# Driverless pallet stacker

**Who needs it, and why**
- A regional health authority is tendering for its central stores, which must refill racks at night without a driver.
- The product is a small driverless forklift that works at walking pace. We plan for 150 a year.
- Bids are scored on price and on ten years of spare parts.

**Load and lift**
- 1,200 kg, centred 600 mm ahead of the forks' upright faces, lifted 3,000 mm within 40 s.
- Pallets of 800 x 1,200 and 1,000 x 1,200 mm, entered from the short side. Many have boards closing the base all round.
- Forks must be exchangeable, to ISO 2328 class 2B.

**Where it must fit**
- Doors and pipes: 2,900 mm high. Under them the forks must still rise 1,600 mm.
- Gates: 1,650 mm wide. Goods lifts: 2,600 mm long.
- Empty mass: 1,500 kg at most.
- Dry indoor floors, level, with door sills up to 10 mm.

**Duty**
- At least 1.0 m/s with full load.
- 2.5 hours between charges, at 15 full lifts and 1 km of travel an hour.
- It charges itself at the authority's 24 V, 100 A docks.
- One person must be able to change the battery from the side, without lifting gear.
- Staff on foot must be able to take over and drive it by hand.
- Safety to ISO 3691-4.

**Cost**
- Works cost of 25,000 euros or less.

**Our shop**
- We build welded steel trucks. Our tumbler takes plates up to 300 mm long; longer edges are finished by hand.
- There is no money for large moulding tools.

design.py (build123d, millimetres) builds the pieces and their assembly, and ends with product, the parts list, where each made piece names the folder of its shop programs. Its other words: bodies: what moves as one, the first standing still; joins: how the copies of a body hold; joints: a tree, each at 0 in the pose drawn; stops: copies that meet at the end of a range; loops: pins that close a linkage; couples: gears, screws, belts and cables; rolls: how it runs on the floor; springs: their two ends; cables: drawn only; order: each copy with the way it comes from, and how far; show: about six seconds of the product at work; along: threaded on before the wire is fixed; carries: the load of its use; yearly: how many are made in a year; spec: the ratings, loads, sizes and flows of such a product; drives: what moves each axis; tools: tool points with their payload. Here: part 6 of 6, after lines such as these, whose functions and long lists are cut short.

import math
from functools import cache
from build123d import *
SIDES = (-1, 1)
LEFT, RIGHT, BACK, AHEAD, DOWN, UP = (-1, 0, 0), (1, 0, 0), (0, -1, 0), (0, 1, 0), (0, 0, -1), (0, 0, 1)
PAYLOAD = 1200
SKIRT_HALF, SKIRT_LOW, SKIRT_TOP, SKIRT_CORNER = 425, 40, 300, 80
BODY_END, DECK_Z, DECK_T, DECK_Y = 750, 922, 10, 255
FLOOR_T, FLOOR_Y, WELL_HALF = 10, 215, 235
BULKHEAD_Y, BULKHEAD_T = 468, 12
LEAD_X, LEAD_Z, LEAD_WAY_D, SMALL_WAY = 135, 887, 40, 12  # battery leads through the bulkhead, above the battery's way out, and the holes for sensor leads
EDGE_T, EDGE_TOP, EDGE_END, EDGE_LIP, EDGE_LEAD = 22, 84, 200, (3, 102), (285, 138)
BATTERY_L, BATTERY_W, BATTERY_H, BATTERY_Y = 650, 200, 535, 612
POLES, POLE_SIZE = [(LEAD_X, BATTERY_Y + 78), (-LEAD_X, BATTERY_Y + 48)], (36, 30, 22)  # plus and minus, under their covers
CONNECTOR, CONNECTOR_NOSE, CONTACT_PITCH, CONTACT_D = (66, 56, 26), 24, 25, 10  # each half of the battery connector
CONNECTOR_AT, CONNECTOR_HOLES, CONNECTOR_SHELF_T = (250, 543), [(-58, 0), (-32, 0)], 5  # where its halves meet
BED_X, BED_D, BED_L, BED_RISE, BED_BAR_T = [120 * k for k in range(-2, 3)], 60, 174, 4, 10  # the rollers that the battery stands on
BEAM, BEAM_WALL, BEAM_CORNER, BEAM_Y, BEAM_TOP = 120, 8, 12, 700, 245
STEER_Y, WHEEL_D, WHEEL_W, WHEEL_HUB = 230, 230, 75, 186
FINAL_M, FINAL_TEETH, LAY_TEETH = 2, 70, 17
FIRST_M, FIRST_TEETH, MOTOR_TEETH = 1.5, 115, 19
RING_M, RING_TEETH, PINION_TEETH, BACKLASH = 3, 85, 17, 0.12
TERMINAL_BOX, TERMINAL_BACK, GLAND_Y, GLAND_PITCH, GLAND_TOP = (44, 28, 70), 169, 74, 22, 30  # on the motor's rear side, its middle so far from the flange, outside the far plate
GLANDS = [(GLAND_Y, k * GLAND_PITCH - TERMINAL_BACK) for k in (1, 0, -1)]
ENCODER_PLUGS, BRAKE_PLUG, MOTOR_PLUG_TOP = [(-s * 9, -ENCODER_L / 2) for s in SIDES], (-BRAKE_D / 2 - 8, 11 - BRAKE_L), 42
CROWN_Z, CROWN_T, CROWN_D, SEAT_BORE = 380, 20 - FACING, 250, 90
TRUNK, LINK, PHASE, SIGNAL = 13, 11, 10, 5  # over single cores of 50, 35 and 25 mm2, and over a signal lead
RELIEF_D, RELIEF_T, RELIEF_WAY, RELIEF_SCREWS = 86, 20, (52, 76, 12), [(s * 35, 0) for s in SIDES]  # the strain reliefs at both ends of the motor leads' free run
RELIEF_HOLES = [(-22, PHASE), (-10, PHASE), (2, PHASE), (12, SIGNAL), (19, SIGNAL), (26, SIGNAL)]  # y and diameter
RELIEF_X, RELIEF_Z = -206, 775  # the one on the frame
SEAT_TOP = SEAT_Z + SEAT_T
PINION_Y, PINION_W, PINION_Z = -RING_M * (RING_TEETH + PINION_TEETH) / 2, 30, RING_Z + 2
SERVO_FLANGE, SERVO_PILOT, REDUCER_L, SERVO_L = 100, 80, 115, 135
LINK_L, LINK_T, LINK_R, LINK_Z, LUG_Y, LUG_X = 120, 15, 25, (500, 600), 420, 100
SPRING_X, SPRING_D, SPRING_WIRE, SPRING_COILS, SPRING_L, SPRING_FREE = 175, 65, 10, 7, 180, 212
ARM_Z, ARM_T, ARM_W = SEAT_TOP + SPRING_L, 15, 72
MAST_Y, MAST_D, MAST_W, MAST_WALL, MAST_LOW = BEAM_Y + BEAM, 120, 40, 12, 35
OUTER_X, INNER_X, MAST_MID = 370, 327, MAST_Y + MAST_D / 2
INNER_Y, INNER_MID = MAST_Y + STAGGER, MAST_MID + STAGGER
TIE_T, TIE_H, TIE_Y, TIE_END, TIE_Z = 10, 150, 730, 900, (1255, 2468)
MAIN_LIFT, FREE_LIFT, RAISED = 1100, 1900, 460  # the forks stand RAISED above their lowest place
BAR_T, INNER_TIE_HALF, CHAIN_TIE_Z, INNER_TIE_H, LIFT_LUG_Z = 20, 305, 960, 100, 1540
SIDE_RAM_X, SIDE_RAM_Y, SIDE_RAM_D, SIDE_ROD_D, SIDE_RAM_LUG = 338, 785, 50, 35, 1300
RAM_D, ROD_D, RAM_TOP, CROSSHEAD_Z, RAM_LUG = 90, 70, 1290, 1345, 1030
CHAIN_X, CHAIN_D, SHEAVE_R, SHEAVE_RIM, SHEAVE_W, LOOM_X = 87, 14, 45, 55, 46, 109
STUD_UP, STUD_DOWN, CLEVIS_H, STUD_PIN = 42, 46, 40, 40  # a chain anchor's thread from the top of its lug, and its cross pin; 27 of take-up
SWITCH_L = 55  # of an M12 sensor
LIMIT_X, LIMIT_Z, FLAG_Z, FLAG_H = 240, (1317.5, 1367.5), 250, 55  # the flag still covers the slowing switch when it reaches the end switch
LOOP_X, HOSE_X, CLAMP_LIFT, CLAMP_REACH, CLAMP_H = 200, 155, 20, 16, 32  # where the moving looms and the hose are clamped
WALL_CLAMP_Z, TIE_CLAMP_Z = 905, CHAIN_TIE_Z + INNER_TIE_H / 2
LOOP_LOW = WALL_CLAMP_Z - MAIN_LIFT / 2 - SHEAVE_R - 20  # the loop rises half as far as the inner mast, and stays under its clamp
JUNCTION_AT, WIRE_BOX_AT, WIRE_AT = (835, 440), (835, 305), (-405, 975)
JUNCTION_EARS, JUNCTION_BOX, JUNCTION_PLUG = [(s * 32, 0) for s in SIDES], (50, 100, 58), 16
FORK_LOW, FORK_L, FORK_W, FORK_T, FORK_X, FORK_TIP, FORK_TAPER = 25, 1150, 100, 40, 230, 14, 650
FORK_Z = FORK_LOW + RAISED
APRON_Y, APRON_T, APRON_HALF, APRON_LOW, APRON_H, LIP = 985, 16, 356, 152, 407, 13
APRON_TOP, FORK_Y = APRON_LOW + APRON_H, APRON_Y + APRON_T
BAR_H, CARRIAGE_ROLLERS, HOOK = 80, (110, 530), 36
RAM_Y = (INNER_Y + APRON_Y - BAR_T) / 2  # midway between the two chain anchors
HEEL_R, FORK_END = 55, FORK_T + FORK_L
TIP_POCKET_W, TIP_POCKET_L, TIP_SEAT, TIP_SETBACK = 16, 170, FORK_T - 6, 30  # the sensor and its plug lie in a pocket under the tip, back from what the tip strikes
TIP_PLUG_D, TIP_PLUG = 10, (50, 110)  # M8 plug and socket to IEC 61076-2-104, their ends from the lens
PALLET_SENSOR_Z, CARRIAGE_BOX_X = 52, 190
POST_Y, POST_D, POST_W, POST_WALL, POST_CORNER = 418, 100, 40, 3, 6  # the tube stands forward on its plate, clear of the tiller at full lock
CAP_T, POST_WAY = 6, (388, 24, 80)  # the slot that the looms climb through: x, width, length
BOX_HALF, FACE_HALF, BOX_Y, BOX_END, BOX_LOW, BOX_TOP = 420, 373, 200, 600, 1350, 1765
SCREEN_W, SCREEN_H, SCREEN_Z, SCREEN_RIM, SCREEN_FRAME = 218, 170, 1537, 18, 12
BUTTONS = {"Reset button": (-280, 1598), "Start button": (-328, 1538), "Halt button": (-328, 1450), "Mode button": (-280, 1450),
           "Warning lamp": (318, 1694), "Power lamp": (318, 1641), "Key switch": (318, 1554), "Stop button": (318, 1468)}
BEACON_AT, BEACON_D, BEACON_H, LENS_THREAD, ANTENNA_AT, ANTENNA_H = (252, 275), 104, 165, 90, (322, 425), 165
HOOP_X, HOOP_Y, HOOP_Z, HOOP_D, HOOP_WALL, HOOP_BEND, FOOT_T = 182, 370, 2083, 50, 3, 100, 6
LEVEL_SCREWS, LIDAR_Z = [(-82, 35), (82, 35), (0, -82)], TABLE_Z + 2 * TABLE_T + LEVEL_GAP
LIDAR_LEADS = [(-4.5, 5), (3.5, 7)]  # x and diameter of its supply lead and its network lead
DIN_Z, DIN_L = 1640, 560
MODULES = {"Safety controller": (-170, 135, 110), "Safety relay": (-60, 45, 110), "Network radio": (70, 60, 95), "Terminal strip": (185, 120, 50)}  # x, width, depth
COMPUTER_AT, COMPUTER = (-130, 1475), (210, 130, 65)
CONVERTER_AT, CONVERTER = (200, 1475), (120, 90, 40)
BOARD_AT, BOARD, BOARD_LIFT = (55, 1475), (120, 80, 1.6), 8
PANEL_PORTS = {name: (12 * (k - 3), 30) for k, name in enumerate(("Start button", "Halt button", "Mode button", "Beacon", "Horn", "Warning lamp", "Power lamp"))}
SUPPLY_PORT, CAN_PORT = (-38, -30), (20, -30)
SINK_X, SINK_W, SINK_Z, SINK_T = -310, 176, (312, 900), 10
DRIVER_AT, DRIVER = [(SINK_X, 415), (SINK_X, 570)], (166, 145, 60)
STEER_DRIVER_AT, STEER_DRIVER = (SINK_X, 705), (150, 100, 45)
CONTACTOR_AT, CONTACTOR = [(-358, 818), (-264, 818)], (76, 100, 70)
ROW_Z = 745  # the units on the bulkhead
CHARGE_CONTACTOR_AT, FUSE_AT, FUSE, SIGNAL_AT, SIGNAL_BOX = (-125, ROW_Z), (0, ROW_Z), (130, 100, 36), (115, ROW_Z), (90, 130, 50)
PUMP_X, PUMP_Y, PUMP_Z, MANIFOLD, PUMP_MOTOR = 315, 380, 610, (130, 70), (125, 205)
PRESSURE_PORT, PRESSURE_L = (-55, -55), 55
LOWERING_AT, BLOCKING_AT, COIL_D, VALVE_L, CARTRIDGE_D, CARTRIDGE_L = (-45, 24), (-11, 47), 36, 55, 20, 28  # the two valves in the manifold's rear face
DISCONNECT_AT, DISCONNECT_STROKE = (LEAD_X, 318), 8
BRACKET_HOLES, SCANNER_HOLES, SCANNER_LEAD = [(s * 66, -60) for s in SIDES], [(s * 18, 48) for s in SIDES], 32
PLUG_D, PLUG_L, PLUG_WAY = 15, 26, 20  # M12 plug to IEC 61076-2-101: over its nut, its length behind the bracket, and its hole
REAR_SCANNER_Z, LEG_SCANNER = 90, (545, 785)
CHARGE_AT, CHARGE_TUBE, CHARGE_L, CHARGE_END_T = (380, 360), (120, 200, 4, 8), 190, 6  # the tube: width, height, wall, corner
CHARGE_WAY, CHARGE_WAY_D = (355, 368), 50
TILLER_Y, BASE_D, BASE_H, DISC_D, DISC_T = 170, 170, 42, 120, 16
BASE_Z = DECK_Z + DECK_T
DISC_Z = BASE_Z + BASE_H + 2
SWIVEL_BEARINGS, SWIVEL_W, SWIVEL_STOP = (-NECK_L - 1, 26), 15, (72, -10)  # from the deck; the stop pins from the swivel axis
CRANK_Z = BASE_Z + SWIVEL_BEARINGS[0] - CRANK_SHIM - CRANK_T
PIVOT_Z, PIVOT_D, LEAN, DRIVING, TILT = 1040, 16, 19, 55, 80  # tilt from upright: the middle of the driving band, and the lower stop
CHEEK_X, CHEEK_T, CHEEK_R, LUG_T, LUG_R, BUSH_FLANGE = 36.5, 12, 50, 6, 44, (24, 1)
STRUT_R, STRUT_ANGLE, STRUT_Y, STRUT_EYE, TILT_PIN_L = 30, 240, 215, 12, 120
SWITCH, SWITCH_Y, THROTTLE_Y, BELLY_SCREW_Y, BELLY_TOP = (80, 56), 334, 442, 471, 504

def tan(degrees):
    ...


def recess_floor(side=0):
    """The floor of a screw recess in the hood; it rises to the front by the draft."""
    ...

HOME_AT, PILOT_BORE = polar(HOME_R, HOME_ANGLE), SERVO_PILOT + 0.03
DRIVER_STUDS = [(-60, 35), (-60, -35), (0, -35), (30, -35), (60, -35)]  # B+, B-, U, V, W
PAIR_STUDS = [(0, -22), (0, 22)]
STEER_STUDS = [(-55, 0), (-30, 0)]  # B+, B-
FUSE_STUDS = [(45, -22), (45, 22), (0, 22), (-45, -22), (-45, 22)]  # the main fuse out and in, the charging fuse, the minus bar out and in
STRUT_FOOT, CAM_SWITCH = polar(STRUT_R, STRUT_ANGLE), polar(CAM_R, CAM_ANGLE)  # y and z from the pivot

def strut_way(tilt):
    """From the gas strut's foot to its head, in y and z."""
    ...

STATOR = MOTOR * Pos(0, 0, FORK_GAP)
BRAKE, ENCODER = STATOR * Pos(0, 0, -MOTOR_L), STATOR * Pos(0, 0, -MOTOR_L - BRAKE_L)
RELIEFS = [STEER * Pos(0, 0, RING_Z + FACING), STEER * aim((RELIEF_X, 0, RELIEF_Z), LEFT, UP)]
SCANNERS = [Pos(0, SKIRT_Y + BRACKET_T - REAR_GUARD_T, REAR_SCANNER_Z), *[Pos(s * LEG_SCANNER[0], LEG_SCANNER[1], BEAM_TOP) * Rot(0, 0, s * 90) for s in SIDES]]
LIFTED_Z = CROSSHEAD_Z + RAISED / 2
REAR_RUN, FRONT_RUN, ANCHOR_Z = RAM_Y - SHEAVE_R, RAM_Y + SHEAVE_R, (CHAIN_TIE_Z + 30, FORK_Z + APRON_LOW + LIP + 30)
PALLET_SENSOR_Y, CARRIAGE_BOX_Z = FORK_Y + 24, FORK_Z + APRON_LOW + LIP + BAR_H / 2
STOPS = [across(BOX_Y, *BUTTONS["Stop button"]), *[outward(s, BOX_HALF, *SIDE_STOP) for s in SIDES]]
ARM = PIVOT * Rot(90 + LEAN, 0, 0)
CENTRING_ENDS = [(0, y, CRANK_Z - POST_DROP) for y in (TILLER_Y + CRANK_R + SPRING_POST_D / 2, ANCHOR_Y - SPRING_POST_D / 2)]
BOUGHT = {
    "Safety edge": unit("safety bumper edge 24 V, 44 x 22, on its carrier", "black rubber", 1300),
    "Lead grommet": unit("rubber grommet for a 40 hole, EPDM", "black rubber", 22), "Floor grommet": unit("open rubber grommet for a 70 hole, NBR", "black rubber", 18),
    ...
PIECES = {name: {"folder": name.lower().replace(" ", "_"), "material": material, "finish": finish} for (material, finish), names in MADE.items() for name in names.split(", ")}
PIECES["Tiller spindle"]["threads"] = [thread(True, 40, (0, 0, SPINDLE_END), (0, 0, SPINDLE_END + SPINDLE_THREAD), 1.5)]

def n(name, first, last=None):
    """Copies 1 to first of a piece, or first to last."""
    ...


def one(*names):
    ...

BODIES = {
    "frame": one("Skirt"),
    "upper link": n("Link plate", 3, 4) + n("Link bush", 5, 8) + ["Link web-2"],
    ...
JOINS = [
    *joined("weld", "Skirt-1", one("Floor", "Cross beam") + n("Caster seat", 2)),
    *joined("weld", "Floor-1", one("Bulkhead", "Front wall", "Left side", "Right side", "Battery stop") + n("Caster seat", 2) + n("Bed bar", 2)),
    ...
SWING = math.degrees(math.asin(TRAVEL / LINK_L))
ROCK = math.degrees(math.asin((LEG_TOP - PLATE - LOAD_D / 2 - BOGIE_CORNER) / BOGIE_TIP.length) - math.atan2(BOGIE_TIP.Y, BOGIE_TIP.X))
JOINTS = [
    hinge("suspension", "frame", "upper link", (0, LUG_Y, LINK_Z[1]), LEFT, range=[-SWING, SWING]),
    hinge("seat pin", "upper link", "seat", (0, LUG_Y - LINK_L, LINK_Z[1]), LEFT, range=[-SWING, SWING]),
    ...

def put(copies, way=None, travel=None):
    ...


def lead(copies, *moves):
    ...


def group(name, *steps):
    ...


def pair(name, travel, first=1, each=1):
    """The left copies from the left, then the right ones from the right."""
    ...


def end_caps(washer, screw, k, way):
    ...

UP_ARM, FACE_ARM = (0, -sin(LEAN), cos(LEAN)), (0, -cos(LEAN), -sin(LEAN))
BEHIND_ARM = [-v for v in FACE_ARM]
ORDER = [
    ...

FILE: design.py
    put(["@tiller base"], UP, 90), put(n("Base screw", 4), UP, 60), put(one("Crank shim"), DOWN, 30), put(one("Centring crank"), DOWN, 25), put(one("Spindle nut"), DOWN, 20),
    lead(n("Spring post", 2), (0, 0, -40), (0, -480, 0)), lead(one("Centring spring"), (0, 0, -30), (0, -480, 0)),
    group("tiller", put(one("Tiller tube")), *pair("Tiller lug", 20), put(one("Knuckle plate"), FACE_ARM, 20),
          *[lead(n("Tube nut", first, first + 1), Vector(way) * 5, Vector(UP_ARM) * 50) for first, way in ((1, BEHIND_ARM), (3, FACE_ARM))],
          group("strut", put(one("Strut rod", "Strut barrel")), put(one("Strut sleeve"), RIGHT, 70)), put(["@strut"], -strut_way(0).normalized(), 260),
          put(one("Strut screw"), RIGHT, 125), put(one("Strut nut"), LEFT, 20), put(one("Head shell"), FACE_ARM, 60), put(n("Head screw", 2), FACE_ARM, 20),
          put(one("Tiller switch", "Lift button", "Lower button") + n("Horn button", 2) + n("Butterfly", 2), BEHIND_ARM, 100), put(n("Switch screw", 4), BEHIND_ARM, 70),
          put(["Head shell-2"], BEHIND_ARM, 60), put(n("Head screw", 3, 4) + n("Shell screw", 3, 4), BEHIND_ARM, 60),
          put(n("Shell screw", 2), FACE_ARM, 60), put(one("Belly button"), UP_ARM, 50), put(one("Belly screw"), BEHIND_ARM, 40)),
    put(["@tiller"], UP_ARM, 100), put(n("Strut foot spacer", 2), BACK, 50), put(one("Tilt dowel", "Pivot pin"), LEFT, 130),
    put(["Small washer-2"], LEFT, 15), put(["Small washer-3"], RIGHT, 15), *pair("Pivot screw", 25),
    # posts and the control box
    *[step for k, (out, inward) in enumerate(((LEFT, RIGHT), (RIGHT, LEFT)), 1) for step in (
        group(f"post {k}", put([f"Post plate-{k}"]), put([f"Post tube-{k}"], inward, 20), put([f"Post cap-{k}"], UP, 20)), put([f"@post {k}"], out, 70))],
    *pair("Post screw", 25, 1, 6), put(n("Post grommet", 2), DOWN, 20),
    group("box",
          put(one("Box shell")),
          group("door", put(one("Door")), *[put([f"Hinge pin-{k}", f"Hinge leaf-{k}"], AHEAD, 20) for k in (1, 2)]), put(["@door"], AHEAD, 100), put(one("Door stop"), AHEAD, 30),
          put(one("Left box end"), LEFT, 60), put(one("Right box end"), RIGHT, 60), put(n("Roof bearer", 2), DOWN, 20),
          group("box floor", put(one("Box floor")), put(n("Floor nut", 6), UP, 10)), put(["@box floor"], DOWN, 30), put(one("Box frame"), AHEAD, 20),
          put(one("Bezel"), BACK, 20), put(one("Screen case", "Screen glass"), AHEAD, 420), put(n("Screen screw", 4), AHEAD, 20),
          put(one("Latch body", "Latch handle"), BACK, 40), put(n("Stop collar", 1), BACK, 10), *pair("Stop collar", 10, 2), put(one(*BUTTONS), BACK, 50), *pair("Stop button", 50, 2),
          lead(n("Ring nut", 4), (0, 45, 0), (30, 0, 0), (0, 400, 0)), put(n("Ring nut", 5, 8) + ["Ring nut-14"], AHEAD, 420), put(["Ring nut-9"], RIGHT, 120), put(["Ring nut-10"], LEFT, 120),
          put(one("Latch cam"), AHEAD, 15), *end_caps("Cam washer", "Cam screw", 1, AHEAD),
          put(one("Beacon base", "Beacon lens"), UP, 35), put(n("Antenna", 2), UP, 35), *[lead([f"Ring nut-{k}"], (0, 0, -80), (x, 0, 0), (0, 400, 0)) for k, x in ((11, -30), (12, 30), (13, -30))],
          group("hoop", put(one("Hoop")), put(n("Hoop foot", 2), DOWN, 20), put(one("Lidar table"), UP, 20)), put(["@hoop"], UP, 30), put(n("Hoop screw", 8), UP, 25), put(n("Hoop grommet", 2), DOWN, 40),
          group("lidar", put(one("Levelling plate")), put(one("Lidar", "Lidar head"), UP, 20), put(n("Guard post", 4), UP, 20), put(n("Lidar screw", 8), DOWN, 25)),
          put(n("Levelling screw", 3), DOWN, 65), put(one("Lidar grommet") + n("Levelling nut", 3), UP, 50), put(["@lidar"], UP, 50), put(n("Levelling nut", 4, 6), UP, 35),
          put(one("Lidar roof"), UP, 20), put(n("Roof screw", 4), UP, 20),
          group("controls", put(one("Back panel")), put(n("Board standoff", 4), AHEAD, 20), put(one("Din rail", "Computer", "Converter", "IO board"), BACK, 20),
                put(n("Din screw", 3) + n("Unit screw", 8) + n("Board screw", 4), BACK, 15),
                put(one(*MODULES), BACK, 20)),
          put(["@controls"], AHEAD, 130), put(n("Panel screw", 8), AHEAD, 15)),
    put(["@box"], UP, 30), *[lead(n("Box screw", first, first + 2), (0, 0, -20), (x, 0, 0), (0, -600, 0)) for first, x in ((1, 60), (4, -60))],
    put(n("Post grommet", 3, 4), UP, 20),
    # the covers go on last
    put(n("Hood stay", 2), BACK, 120), put(n("Stay screw", 4), UP, 25),
    put(one("Hood"), BACK, 300), put(n("Hood washer", 2), recess_floor().z_dir, 30), put(["Hood washer-3"], BACK, 15), put(n("Hood screw", 2), recess_floor().z_dir, 40), put(["Hood screw-3"], BACK, 20),
]


def cable(d, finish, *stations, bend=None):
    """A cable through corner points, rounded at over three diameters or at a fourth number; a name gives the body that the next points are fast to."""
    points, radii, body = [], [], "frame"
    for station in stations:
        if isinstance(station, str):
            body = station
        else:
            x, y, z, *radius = station
            points.append((body, Vector(x, y, z)))
            radii += radius or [bend or 3.4 * d]
    ways = [(b - a).normalized() for (_, a), (_, b) in zip(points, points[1:])]
    through = [(*points[0], ways[0])]
    for (body, corner), radius, before, after in zip(points[1:], radii[1:], ways, ways[1:]):
        lead = radius * tan(before.get_angle(after) / 2)
        through += [(body, corner - before * lead, before), (body, corner + after * lead, after)]
    through.append((*points[-1], ways[-1]))
    through = [a for a, b in zip(through, through[1:]) if (a[1] - b[1]).length > 0.5] + through[-1:]
    return {"d": d, "finish": finish, "through": [[body, [round(v, 1) for v in point], [round(v, 3) for v in way]] for body, point, way in through]}


def studs(middle, size, spots, seat=BULKHEAD_Y - SINK_T):
    return [(middle[0] + u, seat - size[2], middle[1] + v) for u, v in spots]


def ahead_of(point, y, x=None):
    return (point[0] if x is None else x, y, point[2])


def box_lead(start, way, end, d=5):
    """From the back of a panel fitting to the front of a unit on the back panel."""
    return cable(d, GREY, start, Vector(start) + Vector(way) * 45, ahead_of(end, 440), end)


def patch(a, b, y, d=5, finish=None):
    """Between the fronts of two units."""
    return cable(d, finish or GREY, a, ahead_of(a, y), ahead_of(b, y), b)


def module_port(name, x=0, z=0):
    return (MODULES[name][0] + x, BOX_END - MODULES[name][2], DIN_Z + z)


def board_port(x, z):
    return (BOARD_AT[0] + x, BOX_END - BOARD_LIFT - BOARD[2], BOARD_AT[1] + z)


def computer_port(x, z=0):
    return (COMPUTER_AT[0] + x, BOX_END - COMPUTER[2] + 10, COMPUTER_AT[1] + z)


def from_motor(k):
    """Lead k of the traction motor, from its gland or plug, under the crown plate and up through the strain relief on it."""
    outlet, y, level = MOTOR_OUTLETS[k], STEER_Y + RELIEF_HOLES[k][0], CROWN_Z - 10
    return ["wheel fork", outlet, (outlet.X, outlet.Y, level), (0, y, level), (0, y, RELIEFS[0].position.Z + RELIEF_T), "frame"]


def to_driver(k, end, x):
    """The same lead onward: free up to the strain relief on the frame, then down at x to the traction driver."""
    y = STEER_Y + RELIEF_HOLES[k][0]
    return [*from_motor(k), (0, y, RELIEF_Z, 80), (x, y, RELIEF_Z), ahead_of(end, y, x), end]


def off_door(x, z, run, low):
    """A lead of the screen: across the door, then down beside the hinge at x = run, where it twists as the door opens."""
    return ["door", (x, BOX_Y + 42, z), (x, BOX_Y + 70, z), (x - 60, BOX_Y + 70, z), (run, BOX_Y + 32, z), "frame", (run, BOX_Y + 32, low)]


def on_arm(x, y, z):
    return (ARM * Pos(x, y, z)).position


RED, DARK, GREY, MOTOR_LEAD = "red rubber", "black rubber", "grey plastic", "#d8641e rubber"
TRACTION_STUDS, PUMP_STUDS = (studs(middle, DRIVER, DRIVER_STUDS) for middle in DRIVER_AT)
STEER_PLUS, STEER_MINUS = studs(STEER_DRIVER_AT, STEER_DRIVER, STEER_STUDS)
(LINE_OUT, SECOND_IN), (LINE_IN, FIRST_OUT) = (studs(middle, CONTACTOR, PAIR_STUDS) for middle in CONTACTOR_AT)
CHARGE_IN, CHARGE_OUT = studs(CHARGE_CONTACTOR_AT, CONTACTOR, PAIR_STUDS, BULKHEAD_Y)
FUSE_OUT, FUSE_IN, CHARGE_FUSE, MINUS_OUT, MINUS_IN = studs(FUSE_AT, FUSE, FUSE_STUDS, BULKHEAD_Y)
POLE_Z, UNDER_FLOOR, UNDER_TILLER, BRUSH_X = SKIRT_TOP + BED_RISE + BATTERY_H + POLE_SIZE[2] / 2, (BEAM_TOP + SKIRT_TOP - FLOOR_T) / 2, CRANK_Z - 48, -SKIRT_HALF - CHARGE_L - CHARGE_END_T
DRIVER_FACE, SERVO_FACE, VALVE_END = BULKHEAD_Y - SINK_T - DRIVER[2] + 10, BULKHEAD_Y - SINK_T - STEER_DRIVER[2] + 10, PUMP_Y - MANIFOLD[0] / 2 - VALVE_L
SIGNAL_FACE, SIGNAL_TOP, UNIT_TOP = BULKHEAD_Y - SIGNAL_BOX[2], ROW_Z + SIGNAL_BOX[1] / 2 - 14, CONTACTOR[1] / 2 - 14
CONVERTER_FACE, JUNCTION_LOW, JUNCTION_TOP = BOX_END - CONVERTER[2] + 10, JUNCTION_AT[1] - JUNCTION_BOX[1] / 2, JUNCTION_AT[1] + JUNCTION_BOX[1] / 2
WALL_RUN, TIE_RUN, SHEAVE_TOP = BODY_END + CLAMP_LIFT, INNER_Y - BAR_T - CLAMP_LIFT, LIFTED_Z + SHEAVE_R
PORT_Z, PUMP_BOX, PUMP_FACE = PUMP_Z + MANIFOLD[1] / 2, PUMP_Z + MANIFOLD[1] + PUMP_MOTOR[1] - 45, PUMP_Y - PUMP_MOTOR[0] / 2 - 18
POST_X, LOOM_Y, FORWARD_Y, MODULE_TOP = POST_WAY[0], POST_Y - 27, POST_Y + 27, DIN_Z + 50
SERVO_Y, PRESSURE_AT = STEER_Y + PINION_Y, (PUMP_X + PRESSURE_PORT[0], PUMP_Y + PRESSURE_PORT[1])
CARRIAGE_BOX_LOW, TIP_LEAD_END = CARRIAGE_BOX_Z - JUNCTION_BOX[1] / 2, FORK_Y + FORK_END - TIP_SETBACK - TIP_PLUG[1]
(PLUS_Y, MINUS_Y), (SOCKET_END, PLUG_END) = ([middle + s * reach for s in SIDES] for middle, reach in ((CONNECTOR_AT[1], CONTACT_PITCH / 2), (CONNECTOR_AT[0], CONNECTOR[0])))
LOWERING_COIL, BLOCKING_COIL = ((PUMP_X + x, VALVE_END, PUMP_Z + z) for x, z in (LOWERING_AT, BLOCKING_AT))
MOTOR_OUTLETS = [(place * Pos(top, *spot)).position
                 for place, top, spots in ((STATOR, GLAND_TOP, GLANDS), (ENCODER, MOTOR_PLUG_TOP, ENCODER_PLUGS), (BRAKE, MOTOR_PLUG_TOP, [BRAKE_PLUG])) for spot in spots]
BUTTON_BACKS = {name: (x, BOX_Y + 40, z) for name, (x, z) in BUTTONS.items()}

# Rails and leads
#   24 V battery, 210 Ah: both poles > flying leads > battery plug and socket; plus > disconnect > 250 A fuse > two line contactors in series > pump driver (160 A),
#     traction driver (65 A, 190 A peak), steering driver (20 A, 55 A peak);
#     minus: the drivers > the fuse block's minus bar > socket; 50 mm2 as far as the pump driver, 35 mm2 on from there. The truck lifts only at rest or at creep speed, so the peaks don't add
#   24 V controls, 9 A: 15 A fuse and minus bar > two-core lead up the left post > key switch > fused terminals > converter > fused terminals > a two-core lead each to computer, screen,
#     lidar, radio, safety controller (and on to the scanners) and I/O board (3.3 V made on it); ahead of the converter, the terminals feed the safety relay's contacts,
#     and by the drivers' loom their logic, which stays alive when the contactors drop
#   24 V charging, 100 A: contacts > 35 mm2 > charge contactor > 125 A fuse; it closes only when the truck stands at the dock with its line contactors open, so the pads are dead elsewhere
#   traction motor: traction driver, three 25 mm2 cores, with two encoder leads and the brake's lead; all six pass through the slewing ring, clamped on the crown plate, so that steering
#     and suspension work only on their free run above it; pump motor: pump driver, three 35 mm2 cores; lowering valve: pump driver
#   steering servo with its encoder, and the home switch: steering driver
#   CAN, one twisted pair with its ground: traction driver > pump driver > steering driver > drivers' loom up the left post > feed-through terminals > computer > I/O board;
#     120 ohm at the traction driver and on the I/O board
#   to the safety controller, with no driver between: three stop buttons and the reset button by their own leads; scanners, bumper, height encoder, mast switches, fork-tip
#     and pallet sensors by the junction boxes, one loom up each post; the safety channels of the traction and steering encoders, tiller switches, brake switch and angle sensor,
#     pressure sensor and the contactors' mirror contacts by the signal box and its loom. The pressure sensor stops lifting at 110% load, and lowering when the chains go slack
#   the safety relay's four contacts, each through both channels, by its own lead and the signal box: 1 and 2 > a line contactor's coil each; 3 > the traction driver's coil supply >
#     its brake output > the brake's coil; 4 > the blocking valve's coil > a dry contact of the safety controller, shut only while lowering is asked for > minus
#   a stop opens all four: the drivers are cut even with one contactor welded, the brake closes by its springs, and the blocking valve holds the load whatever the lowering valve does
#   at rest, for a lift and in the tiller's brake zones, the traction driver sets the brake by its own output, and pump and steering stay live; the safety controller drops the relay
#     if the wheel then still turns, and it drives the charge contactor's coil
#   start, halt and mode buttons, lamps, beacon and its sounder: I/O board; antennas: radio
CABLES = [
    # power
    *[cable(TRUNK, finish, (x + POLE_SIZE[0] / 2, y, POLE_Z), (loop, y, POLE_Z), (loop, contact, LEAD_Z), (PLUG_END, contact, LEAD_Z))
      for finish, (x, y), contact, loop in zip((RED, DARK), POLES, (PLUS_Y, MINUS_Y), (385, 365))],
    cable(TRUNK, RED, (SOCKET_END, PLUS_Y, LEAD_Z), (LEAD_X, PLUS_Y, LEAD_Z), (LEAD_X, DISCONNECT_AT[1] + 33, LEAD_Z)),
    cable(TRUNK, RED, (*DISCONNECT_AT, DECK_Z - 85), (*DISCONNECT_AT, FUSE_IN[2]), ahead_of(FUSE_IN, DISCONNECT_AT[1]), FUSE_IN),
    patch(FUSE_OUT, LINE_IN, 295, TRUNK, RED), patch(FIRST_OUT, SECOND_IN, 340, TRUNK, RED), patch(LINE_OUT, PUMP_STUDS[0], 305, TRUNK, RED),
    cable(LINK, RED, PUMP_STUDS[0], ahead_of(PUMP_STUDS[0], 345, -388), ahead_of(TRACTION_STUDS[0], 345, -388), TRACTION_STUDS[0]),
    patch(PUMP_STUDS[0], STEER_PLUS, 355, LINK, RED),
    cable(TRUNK, DARK, (SOCKET_END, MINUS_Y, LEAD_Z), (-LEAD_X, MINUS_Y, LEAD_Z), (-LEAD_X, 375, LEAD_Z), ahead_of(MINUS_IN, 375), MINUS_IN),
    cable(TRUNK, DARK, MINUS_OUT, ahead_of(MINUS_OUT, 270), ahead_of(MINUS_OUT, 270, PUMP_STUDS[1][0]), ahead_of(PUMP_STUDS[1], 270), PUMP_STUDS[1]),
    cable(LINK, DARK, PUMP_STUDS[1], ahead_of(PUMP_STUDS[1], 330, -352), ahead_of(TRACTION_STUDS[1], 330, -352), TRACTION_STUDS[1]),
    cable(LINK, DARK, PUMP_STUDS[1], ahead_of(PUMP_STUDS[1], 350, STEER_MINUS[0]), ahead_of(STEER_MINUS, 350), STEER_MINUS),
    cable(LINK, RED, (BRUSH_X, CHARGE_WAY[0], CHARGE_WAY[1] - 12), (-222, CHARGE_WAY[0], CHARGE_WAY[1] - 12), ahead_of(CHARGE_IN, CHARGE_WAY[0], -222), ahead_of(CHARGE_IN, CHARGE_WAY[0]), CHARGE_IN),
    cable(LINK, DARK, ahead_of(TRACTION_STUDS[1], CHARGE_WAY[0], BRUSH_X), ahead_of(TRACTION_STUDS[1], CHARGE_WAY[0]), TRACTION_STUDS[1]),
    patch(CHARGE_OUT, CHARGE_FUSE, 345, LINK, RED),
    # motors
    *[cable(PHASE, MOTOR_LEAD, *to_driver(k, end, end[0] - 15)) for k, end in enumerate(TRACTION_STUDS[2:])],
    *[cable(LINK, MOTOR_LEAD, end, ahead_of(end, y), (end[0], y, 725), (x, y, 725), (x, y, PUMP_BOX), (x, PUMP_FACE, PUMP_BOX))
      for end, x, y in zip(PUMP_STUDS[2:], (PUMP_X - 10, PUMP_X + 5, PUMP_X + 20), (180, 165, 150))],
    # the traction encoder's two channels; the brake on the traction driver's output, and that output's supply from the safety relay
    cable(SIGNAL, GREY, *to_driver(3, (-338, DRIVER_FACE, 450), -338)),
    cable(SIGNAL, GREY, *from_motor(4), *[(x, STEER_Y + RELIEF_HOLES[4][0], 715) for x in (0, 100)], (100, SIGNAL_FACE, 715)),
    cable(SIGNAL, GREY, *to_driver(5, (-322, DRIVER_FACE, 450), -322)),
    cable(SIGNAL, GREY, (85, SIGNAL_FACE, 708), (85, 285, 708), (-295, 285, 708), (-295, 285, 450), (-295, DRIVER_FACE, 450)),
    # the lowering valve from the pump driver, and the blocking valve from the safety relay
    cable(SIGNAL, GREY, (-310, DRIVER_FACE, 615), (-310, 194, 615), (-310, 194, 716), (LOWERING_COIL[0], 194, 716), ahead_of(LOWERING_COIL, 194), LOWERING_COIL),
    cable(SIGNAL, GREY, (130, SIGNAL_FACE, 735), (130, 225, 735), (BLOCKING_COIL[0], 225, 735), ahead_of(BLOCKING_COIL, 225), BLOCKING_COIL),
    # steering
    cable(9, MOTOR_LEAD, (-238, SERVO_FACE, 685), (-238, SERVO_Y, 685), (-130, SERVO_Y, 646), "seat", (-52, SERVO_Y, 646)),
    cable(5, GREY, (100, SIGNAL_FACE, 745), (100, SERVO_Y, 745), "seat", (0, SERVO_Y, 745), (0, SERVO_Y, SEAT_TOP + REDUCER_L + SERVO_L)),
    cable(4, GREY, (-280, SERVO_FACE, 700), (-280, 243, 700), (-128, 243, 700), "seat", (-128, 243, 540), *[(HOME_AT[0], STEER_Y + HOME_AT[1], SEAT_TOP + z) for z in (24, 0)]),
    patch((-325, SERVO_FACE, 680), (-325, DRIVER_FACE, 610), 380), patch((-268, DRIVER_FACE, 580), (-268, DRIVER_FACE, 425), 375),
    # the pressure sensor and the contactors' coils
    cable(4, GREY, (*PRESSURE_AT, PUMP_Z + MANIFOLD[1] + PRESSURE_L), (*PRESSURE_AT, 765), (150, PRESSURE_AT[1], 765), (150, SIGNAL_FACE, 765)),
    *[cable(4, GREY, (x, y, z + UNIT_TOP), (x, y, top), (end, y, top), (end, 455, SIGNAL_TOP + 30), (end, 455, SIGNAL_TOP))
      for (x, z), y, top, end in zip([*CONTACTOR_AT, CHARGE_CONTACTOR_AT], (430, 430, 425), (910, 902, 822), (104, 92, 80))],
    # looms up the posts and under the floor
    cable(12, DARK, (-237.5, 560, DIN_Z), (-POST_X, 560, DIN_Z), (-POST_X, LOOM_Y, 1560), (-POST_X, LOOM_Y, 895), (-390, 245, 800), (-390, 245, 430), (-340, 255, 340), (-340, 255, UNDER_FLOOR),
          (-398, 500, UNDER_FLOOR), (-398, JUNCTION_AT[0] - 5, UNDER_FLOOR), (-398, JUNCTION_AT[0] - 5, JUNCTION_LOW)),
    cable(10, DARK, (150, 588, DIN_Z - 28), (150, 588, 1565), (-300, 588, 1565), (-300, 588, 1400), (-POST_X, 407, 1400), (-POST_X, 407, 880), (-POST_X, 372, 845), (-POST_X, 372, 730), (-380, SERVO_FACE, 730)),
    cable(8, DARK, (-40, FORWARD_Y, ROW_Z + UNIT_TOP), (-40, FORWARD_Y, 866), (-POST_X, FORWARD_Y, 866), (-POST_X, FORWARD_Y, 1400), (-330, 575, 1400), (-330, 575, 1565), (185, 575, 1565), (185, 575, DIN_Z - 28)),
    cable(12, DARK, (-125, 546, MODULE_TOP), (-125, 546, 1733), (350, 546, 1733), (POST_X, LOOM_Y, 1570), (POST_X, LOOM_Y, 800), (390, 262, 700), (356, 262, 420), (356, 262, UNDER_FLOOR),
          (400, 500, UNDER_FLOOR), (400, JUNCTION_AT[0], UNDER_FLOOR), (400, JUNCTION_AT[0], JUNCTION_LOW)),
    cable(12, DARK, (-125, 582, MODULE_TOP), (-125, 582, 1733), (350, 582, 1733), (POST_X, FORWARD_Y, 1540), (POST_X, FORWARD_Y, 900), (POST_X, 455, 782), (SIGNAL_AT[0] + SIGNAL_BOX[0] / 2, 455, 782)),
    cable(8, DARK, (-60, 564, MODULE_TOP), (-60, 564, 1720), (300, 564, 1720), (300, 500, 1400), (POST_X, 425, 1400), (POST_X, 425, 880), (360, 450, 825), (152, 450, 825), (152, 450, SIGNAL_TOP)),
    cable(7, DARK, *[(x, y, REAR_SCANNER_Z + SCANNER_LEAD) for x, y in ((0, SCANNERS[0].position.Y + PLUG_L), (0, 51), (-340, 51), (-400, 110), (-400, 230))], (-400, 230, 253),
          (-412, 500, 253), (-412, JUNCTION_AT[0] - 19, 253), (-412, JUNCTION_AT[0] - 19, JUNCTION_LOW)),
    cable(6, DARK, (SKIRT_HALF + EDGE_T / 2, EDGE_END, 62), (SKIRT_HALF + EDGE_T / 2, EDGE_END + 25, 62), (490, 265, 62), (490, *EDGE_LEAD), (400, *EDGE_LEAD), (400, EDGE_LEAD[0], 253),
          (411, 500, 253), (411, JUNCTION_AT[0] + 12, 253), (411, JUNCTION_AT[0] + 12, JUNCTION_LOW)),

    *[cable(7, DARK, (s * (OUTER_X + TIE_T + JUNCTION_BOX[2] + JUNCTION_PLUG), *JUNCTION_AT), (s * 485, *JUNCTION_AT),
            *[(s * x, LEG_SCANNER[1], BEAM_TOP + SCANNER_LEAD) for x in (485, LEG_SCANNER[0] - PLUG_L)]) for s in SIDES],
    cable(5, DARK, (-415, WIRE_AT[1] - 70, WIRE_BOX_AT[1]), (-415, JUNCTION_AT[0] + 12, WIRE_BOX_AT[1]), (-415, JUNCTION_AT[0] + 12, JUNCTION_LOW)),
    *[cable(4, DARK, (LIMIT_X, MAST_Y - 32 - SWITCH_L, z), (LIMIT_X, 700, z), (405 + 8 * k, 700, z), (405 + 8 * k, JUNCTION_AT[0] + 16, 1150), (405 + 8 * k, JUNCTION_AT[0] + 16, JUNCTION_TOP))
      for k, z in enumerate(LIMIT_Z)],
    # hoses, chains, the fork looms and the draw wire; each fork loom hangs in a loop between two clamps, which rises with the inner mast
    cable(16, DARK, (SIDE_RAM_X, PUMP_Y - 73, PORT_Z), (SIDE_RAM_X, 248, PORT_Z), (SIDE_RAM_X, 248, UNDER_FLOOR), (SIDE_RAM_X, SIDE_RAM_Y - SIDE_RAM_D / 2, UNDER_FLOOR)),
    cable(16, DARK, (SIDE_RAM_X - 24, SIDE_RAM_Y - 7, UNDER_FLOOR), (24 - SIDE_RAM_X, SIDE_RAM_Y - 7, UNDER_FLOOR)),
    cable(16, DARK, "inner mast", (SIDE_RAM_X - SIDE_ROD_D / 2, SIDE_RAM_Y, LIFT_LUG_Z - 20), (HOSE_X, TIE_RUN, LIFT_LUG_Z - 20), (HOSE_X, TIE_RUN, 470),
          (HOSE_X, RAM_Y, 330), (HOSE_X, RAM_Y, 100), (RAM_D / 2, RAM_Y, 100)),
    *[cable(CHAIN_D, "blackened steel", "inner mast", (s * CHAIN_X, REAR_RUN, ANCHOR_Z[0] + STUD_UP + CLEVIS_H), "crosshead", (s * CHAIN_X, REAR_RUN, SHEAVE_TOP), (s * CHAIN_X, FRONT_RUN, SHEAVE_TOP),
            "carriage", (s * CHAIN_X, FRONT_RUN, ANCHOR_Z[1] + STUD_UP + CLEVIS_H), bend=SHEAVE_R) for s in SIDES],  # leaf chains BL534
    *[cable(8, DARK, (s * 392, JUNCTION_AT[0] + 5, JUNCTION_TOP), *[(s * x, y, WALL_CLAMP_Z + 55) for x, y in ((392, JUNCTION_AT[0] + 5), (392, 748), (290, 748), (LOOP_X, WALL_RUN))],
            (s * LOOP_X, WALL_RUN, LOOP_LOW), (s * LOOM_X, TIE_RUN, LOOP_LOW),
            "inner mast", (s * LOOM_X, TIE_RUN, 1090), (s * LOOM_X, REAR_RUN, 1150), "crosshead", (s * LOOM_X, REAR_RUN, SHEAVE_TOP), (s * LOOM_X, FRONT_RUN, SHEAVE_TOP),
            "carriage", *[(s * x, FRONT_RUN, CARRIAGE_BOX_Z + 30) for x in (LOOM_X, CARRIAGE_BOX_X - JUNCTION_BOX[0] / 2)], bend=SHEAVE_R) for s in SIDES],
    # each tip sensor's lead hangs in a loop behind the heel, long enough for every notch
    *[cable(4, DARK, "carriage", (s * 200, 945, CARRIAGE_BOX_LOW), (s * 200, 945, FORK_Z + 15), (s * FORK_X, 965, FORK_Z + 15), (s * FORK_X, 965, FORK_Z + 95), (s * FORK_X, FORK_Y + 5, FORK_Z + 95),
            (s * FORK_X, FORK_Y + 5, FORK_Z + 5, HEEL_R - 5), (s * FORK_X, FORK_Y + FORK_END - FORK_TAPER, FORK_Z + 5),
            *[(s * FORK_X, y, FORK_Z + TIP_SEAT - TIP_PLUG_D / 2) for y in (TIP_LEAD_END - 25, TIP_LEAD_END)]) for s in SIDES],
    cable(4, DARK, "carriage", *[(x, y, FORK_Z + PALLET_SENSOR_Z) for x, y in ((0, PALLET_SENSOR_Y - SWITCH_L), (0, 952), (178, 952))], (178, 952, CARRIAGE_BOX_LOW)),
    cable(1.5, "stainless steel", (*WIRE_AT, WIRE_BOX_AT[1] + 40), "carriage", (*WIRE_AT, FORK_Z + APRON_TOP - LIP - BAR_H / 2)),
    # the tiller: its switches, its brake switch and its angle sensor
    cable(6, DARK, "tiller", on_arm(-24, SWITCH_Y, -16), on_arm(-24, 70, -16), "tiller foot", (-22, TILLER_Y + 24, PIVOT_Z), (-3, TILLER_Y, DISC_Z + DISC_T + 8),
          "frame", (-3, TILLER_Y, UNDER_TILLER), (78, 330, UNDER_TILLER), (92, 428, UNDER_TILLER), (92, 428, SIGNAL_TOP)),
    cable(3, DARK, "tiller foot", (CHEEK_X + CHEEK_T - SWITCH_L, TILLER_Y + CAM_SWITCH[0], PIVOT_Z + CAM_SWITCH[1]), (-20, TILLER_Y + CAM_SWITCH[0], PIVOT_Z + CAM_SWITCH[1] - 4),
          (6, TILLER_Y + 4, DISC_Z + DISC_T + 4), "frame", (6, TILLER_Y + 4, UNDER_TILLER), (88, 330, UNDER_TILLER), (104, 428, UNDER_TILLER), (104, 428, SIGNAL_TOP)),
    cable(3, DARK, (0, TILLER_Y - 32, BASE_Z + SWIVEL_BEARINGS[0]), (0, TILLER_Y - 32, UNDER_TILLER), (97, 330, UNDER_TILLER), (116, 428, UNDER_TILLER), (116, 428, SIGNAL_TOP)),
    # inside the box
    *[box_lead(BUTTON_BACKS[name], AHEAD, board_port(*port)) for name, port in PANEL_PORTS.items() if name in BUTTONS],
    *[box_lead((BEACON_AT[0] + s * 5, BEACON_AT[1], BOX_TOP - 24), DOWN, board_port(*PANEL_PORTS[name])) for s, name in zip(SIDES, ("Beacon", "Horn"))],
    box_lead(BUTTON_BACKS["Reset button"], AHEAD, module_port("Safety controller", -52)), box_lead(BUTTON_BACKS["Key switch"], AHEAD, module_port("Terminal strip", 54), 7),
    *[box_lead((place * Pos(0, 0, -38.5)).position, way, module_port("Safety controller", 20 * k)) for k, (place, way) in enumerate(zip(STOPS, (AHEAD, RIGHT, LEFT)))],
    *[box_lead((s * ANTENNA_AT[0], ANTENNA_AT[1], BOX_TOP - 24), DOWN, module_port("Network radio", s * 15, 25), 4) for s in SIDES],
    cable(7, GREY, *off_door(-80, SCREEN_Z + 85, -220, 1420), (-220, 440, 1420), ahead_of(computer_port(-25), 480), computer_port(-25)),
    # the lidar's supply comes down the hoop's left leg, and its network lead down the right one
    *[cable(d, GREY, (x, HOOP_Y, LIDAR_Z), (x, HOOP_Y, HOOP_Z - 5), (s * (HOOP_X - 60), HOOP_Y, HOOP_Z - 2), (s * HOOP_X, HOOP_Y, HOOP_Z - 60), (s * HOOP_X, HOOP_Y, z), ahead_of(end, y), end)
      for s, (x, d), y, z, end in zip(SIDES, LIDAR_LEADS, (400, 450), (1660, 1690), (module_port("Terminal strip", -52, 10), module_port("Network radio")))],
    # the supplies of radio, safety controller and screen
    patch(module_port("Terminal strip", -55, -9), module_port("Network radio", 20, -9), 484),
    patch(module_port("Terminal strip", -20, -10), module_port("Safety controller", 30, -28), 432),
    cable(5, GREY, *off_door(-80, SCREEN_Z + 60, -206, 1400), (-206, 460, 1400), (190, 460, 1400), ahead_of(module_port("Terminal strip", 5, -10), 460), module_port("Terminal strip", 5, -10)),
    patch(module_port("Network radio", 0, -22), computer_port(38, 25), 460), patch(module_port("Safety controller", -30), computer_port(-51, 25), 465),
    patch(module_port("Safety controller", 50, -22), module_port("Safety relay"), 465), patch(module_port("Terminal strip", 20), (CONVERTER_AT[0] + 19, CONVERTER_FACE, 1490), 510),
    patch((CONVERTER_AT[0] - 19, CONVERTER_FACE, 1490), module_port("Terminal strip", -10), 520), patch(module_port("Terminal strip", -30), module_port("Safety relay", 0, 22), 455),
    patch(module_port("Terminal strip", -45), computer_port(63, 5), 475), patch(board_port(*CAN_PORT), computer_port(76, -5), 515),
    cable(5, GREY, module_port("Terminal strip", 40), ahead_of(module_port("Terminal strip", 40), 500), (140, 500, 1455), ahead_of(board_port(*SUPPLY_PORT), 500), board_port(*SUPPLY_PORT)),
    # the drivers' CAN, from their loom's terminals to the computer
    patch(module_port("Terminal strip", -38, -10), computer_port(63, -10), 490),
]


def free_lift(stroke):
    """The centre ram's move, with the sheaves that its chains turn."""
    return {"free lift": stroke, **{f"sheave {k}": -math.degrees(stroke / SHEAVE_R) for k in (1, 2)}}


product = {
    "name": "Driverless straddle stacker",
    "yearly": 150,
    "pieces": {**PIECES, **BOUGHT},
    "bodies": BODIES,
    "joins": JOINS,
    "joints": JOINTS,
    "loops": [{"between": ["lower link", "seat"], "at": [0, LUG_Y - LINK_L, LINK_Z[0]], "axis": [1, 0, 0]},
              {"between": ["strut barrel", "tiller"], "at": list(on_arm(0, STRUT_Y, 0)), "axis": [1, 0, 0]}],
    "stops": [{"joint": "suspension", "at": SWING, "between": one("Spring guide", "Spring arm")}, {"joint": "suspension", "at": -SWING, "between": ["Shaft washer-2", "Spring arm-1"]},
              *[{"joint": "disconnect", "at": stroke, "between": one("Disconnect plunger", "Disconnect")} for stroke in (0, DISCONNECT_STROKE)],
              *[{"joint": f"bogie {k}", "at": s * ROCK, "between": [f"Bogie plate-{2 * k}", back]} for k, back in ((1, "Left leg back-1"), (2, "Leg back-1")) for s in SIDES],
              *[{"joint": "tiller", "at": angle, "between": one("Tiller lug", "Tilt dowel")} for angle in (0, TILT)],
              {"joint": "tiller swivel", "at": 90, "between": ["Stop dowel-3", "Stop dowel-1"]}, {"joint": "tiller swivel", "at": -90, "between": ["Stop dowel-3", "Stop dowel-2"]}],
    "couples": [{"follows": "steering pinion", "drive": "steering", "ratio": -RING_TEETH / PINION_TEETH, "between": one("Steering pinion", "Toothed ring")},
                {"follows": "lay shaft", "drive": "traction", "ratio": -FINAL_TEETH / LAY_TEETH, "between": one("Lay shaft", "Final gear")},
                {"follows": "traction rotor", "drive": "lay shaft", "ratio": -FIRST_TEETH / MOTOR_TEETH, "between": one("Traction rotor", "First gear")},
                {"follows": "forks", "drive": "free lift", "ratio": 2, "cable": True}],
    "springs": [*[{"copy": f"Wheel spring-{k}", "from": ["seat", [s * SPRING_X, STEER_Y, SEAT_TOP]], "to": ["frame", [s * SPRING_X, STEER_Y, ARM_Z]]} for k, s in enumerate(SIDES, 1)],
                {"copy": "Centring spring-1", "from": ["tiller foot", list(CENTRING_ENDS[0])], "to": ["frame", list(CENTRING_ENDS[1])]}],
    "rolls": {"along": [0, 1, 0], "driven_by": "traction",
              "wheels": [["traction", "Drive tyre-1"], *[[f"load wheel {k}", f"Load tyre-{k}"] for k in range(1, 5)], *[[f"caster wheel {k}", f"Caster wheel-{k}"] for k in (1, 2)]]},
    # traction: 5.7 Nm x 24.9 x 0.94; steering: 1.27 Nm x 50 x 5 x 0.8; rams: plunger area at 85 bar, and at the relief's 92 bar
    # one pump feeds all three rams: the centre one rises first (70 bar laden), then both side rams (80 bar); their "brake" is the shut valves
    # the traction brake gives 16 Nm x 24.9 = 400 Nm at the wheel, 14% of the laden weight
    "drives": [{"joint": "traction", "by": one("Traction stator", "Traction rotor"), "rated": 133, "peak": 380, "speed": 600, "brake": True},
               {"joint": "steering", "by": one("Steering reducer", "Steering shaft"), "rated": 250, "peak": 600, "speed": 70},
               {"joint": "mast lift", "by": one("Side ram", "Side plunger"), "rated": 16300, "peak": 17700, "speed": 90, "brake": True},
               {"joint": "free lift", "by": one("Free lift ram", "Free lift plunger"), "rated": 32700, "peak": 35400, "speed": 45, "brake": True}],
    # the tool point is the rated load centre: midway between the forks, on their blades, 600 from the shanks
    "tools": [{"on": "Fork-1", "at": [0, FORK_Y + FORK_T + 600, FORK_Z + FORK_T], "payload_kg": PAYLOAD}],
    "carries": [{"on": n("Fork", 2), "newtons": round(PAYLOAD * 9.81)}],
    "cables": CABLES,
    "order": ORDER,
    "show": [{"move": {**free_lift(10 - RAISED / 2), "steering": 50}, "seconds": 1}, {"move": {"steering": 0}, "seconds": 0.5}, {"move": {"traction": 400}, "seconds": 1.2},
             {"move": free_lift((FREE_LIFT - RAISED) / 2), "seconds": 1.4}, {"move": {"mast lift": MAIN_LIFT}, "seconds": 1.2},
             {"move": {"mast lift": 0, "tiller": DRIVING}, "seconds": 1}, {"move": {"tiller swivel": 45, "steering": 45}, "seconds": 0.5}, {"move": {"tiller swivel": 0, "steering": 0}, "seconds": 0.5},
             {"move": {**free_lift(0), "traction": 0, "tiller": 0}, "seconds": 1.4}],
    "spec": {"grams": 1300000, "volts": 24, "watts": 5000, "loads": [{"joint": "tiller", "newtons": 400}, {"joint": "tiller swivel", "newtons": 400}],
             "work": [{"drive": "free lift", "by": "fluid", "out": "forks", "travel": FREE_LIFT, "newtons": round(PAYLOAD * 9.81), "rated": 32700}]},
}
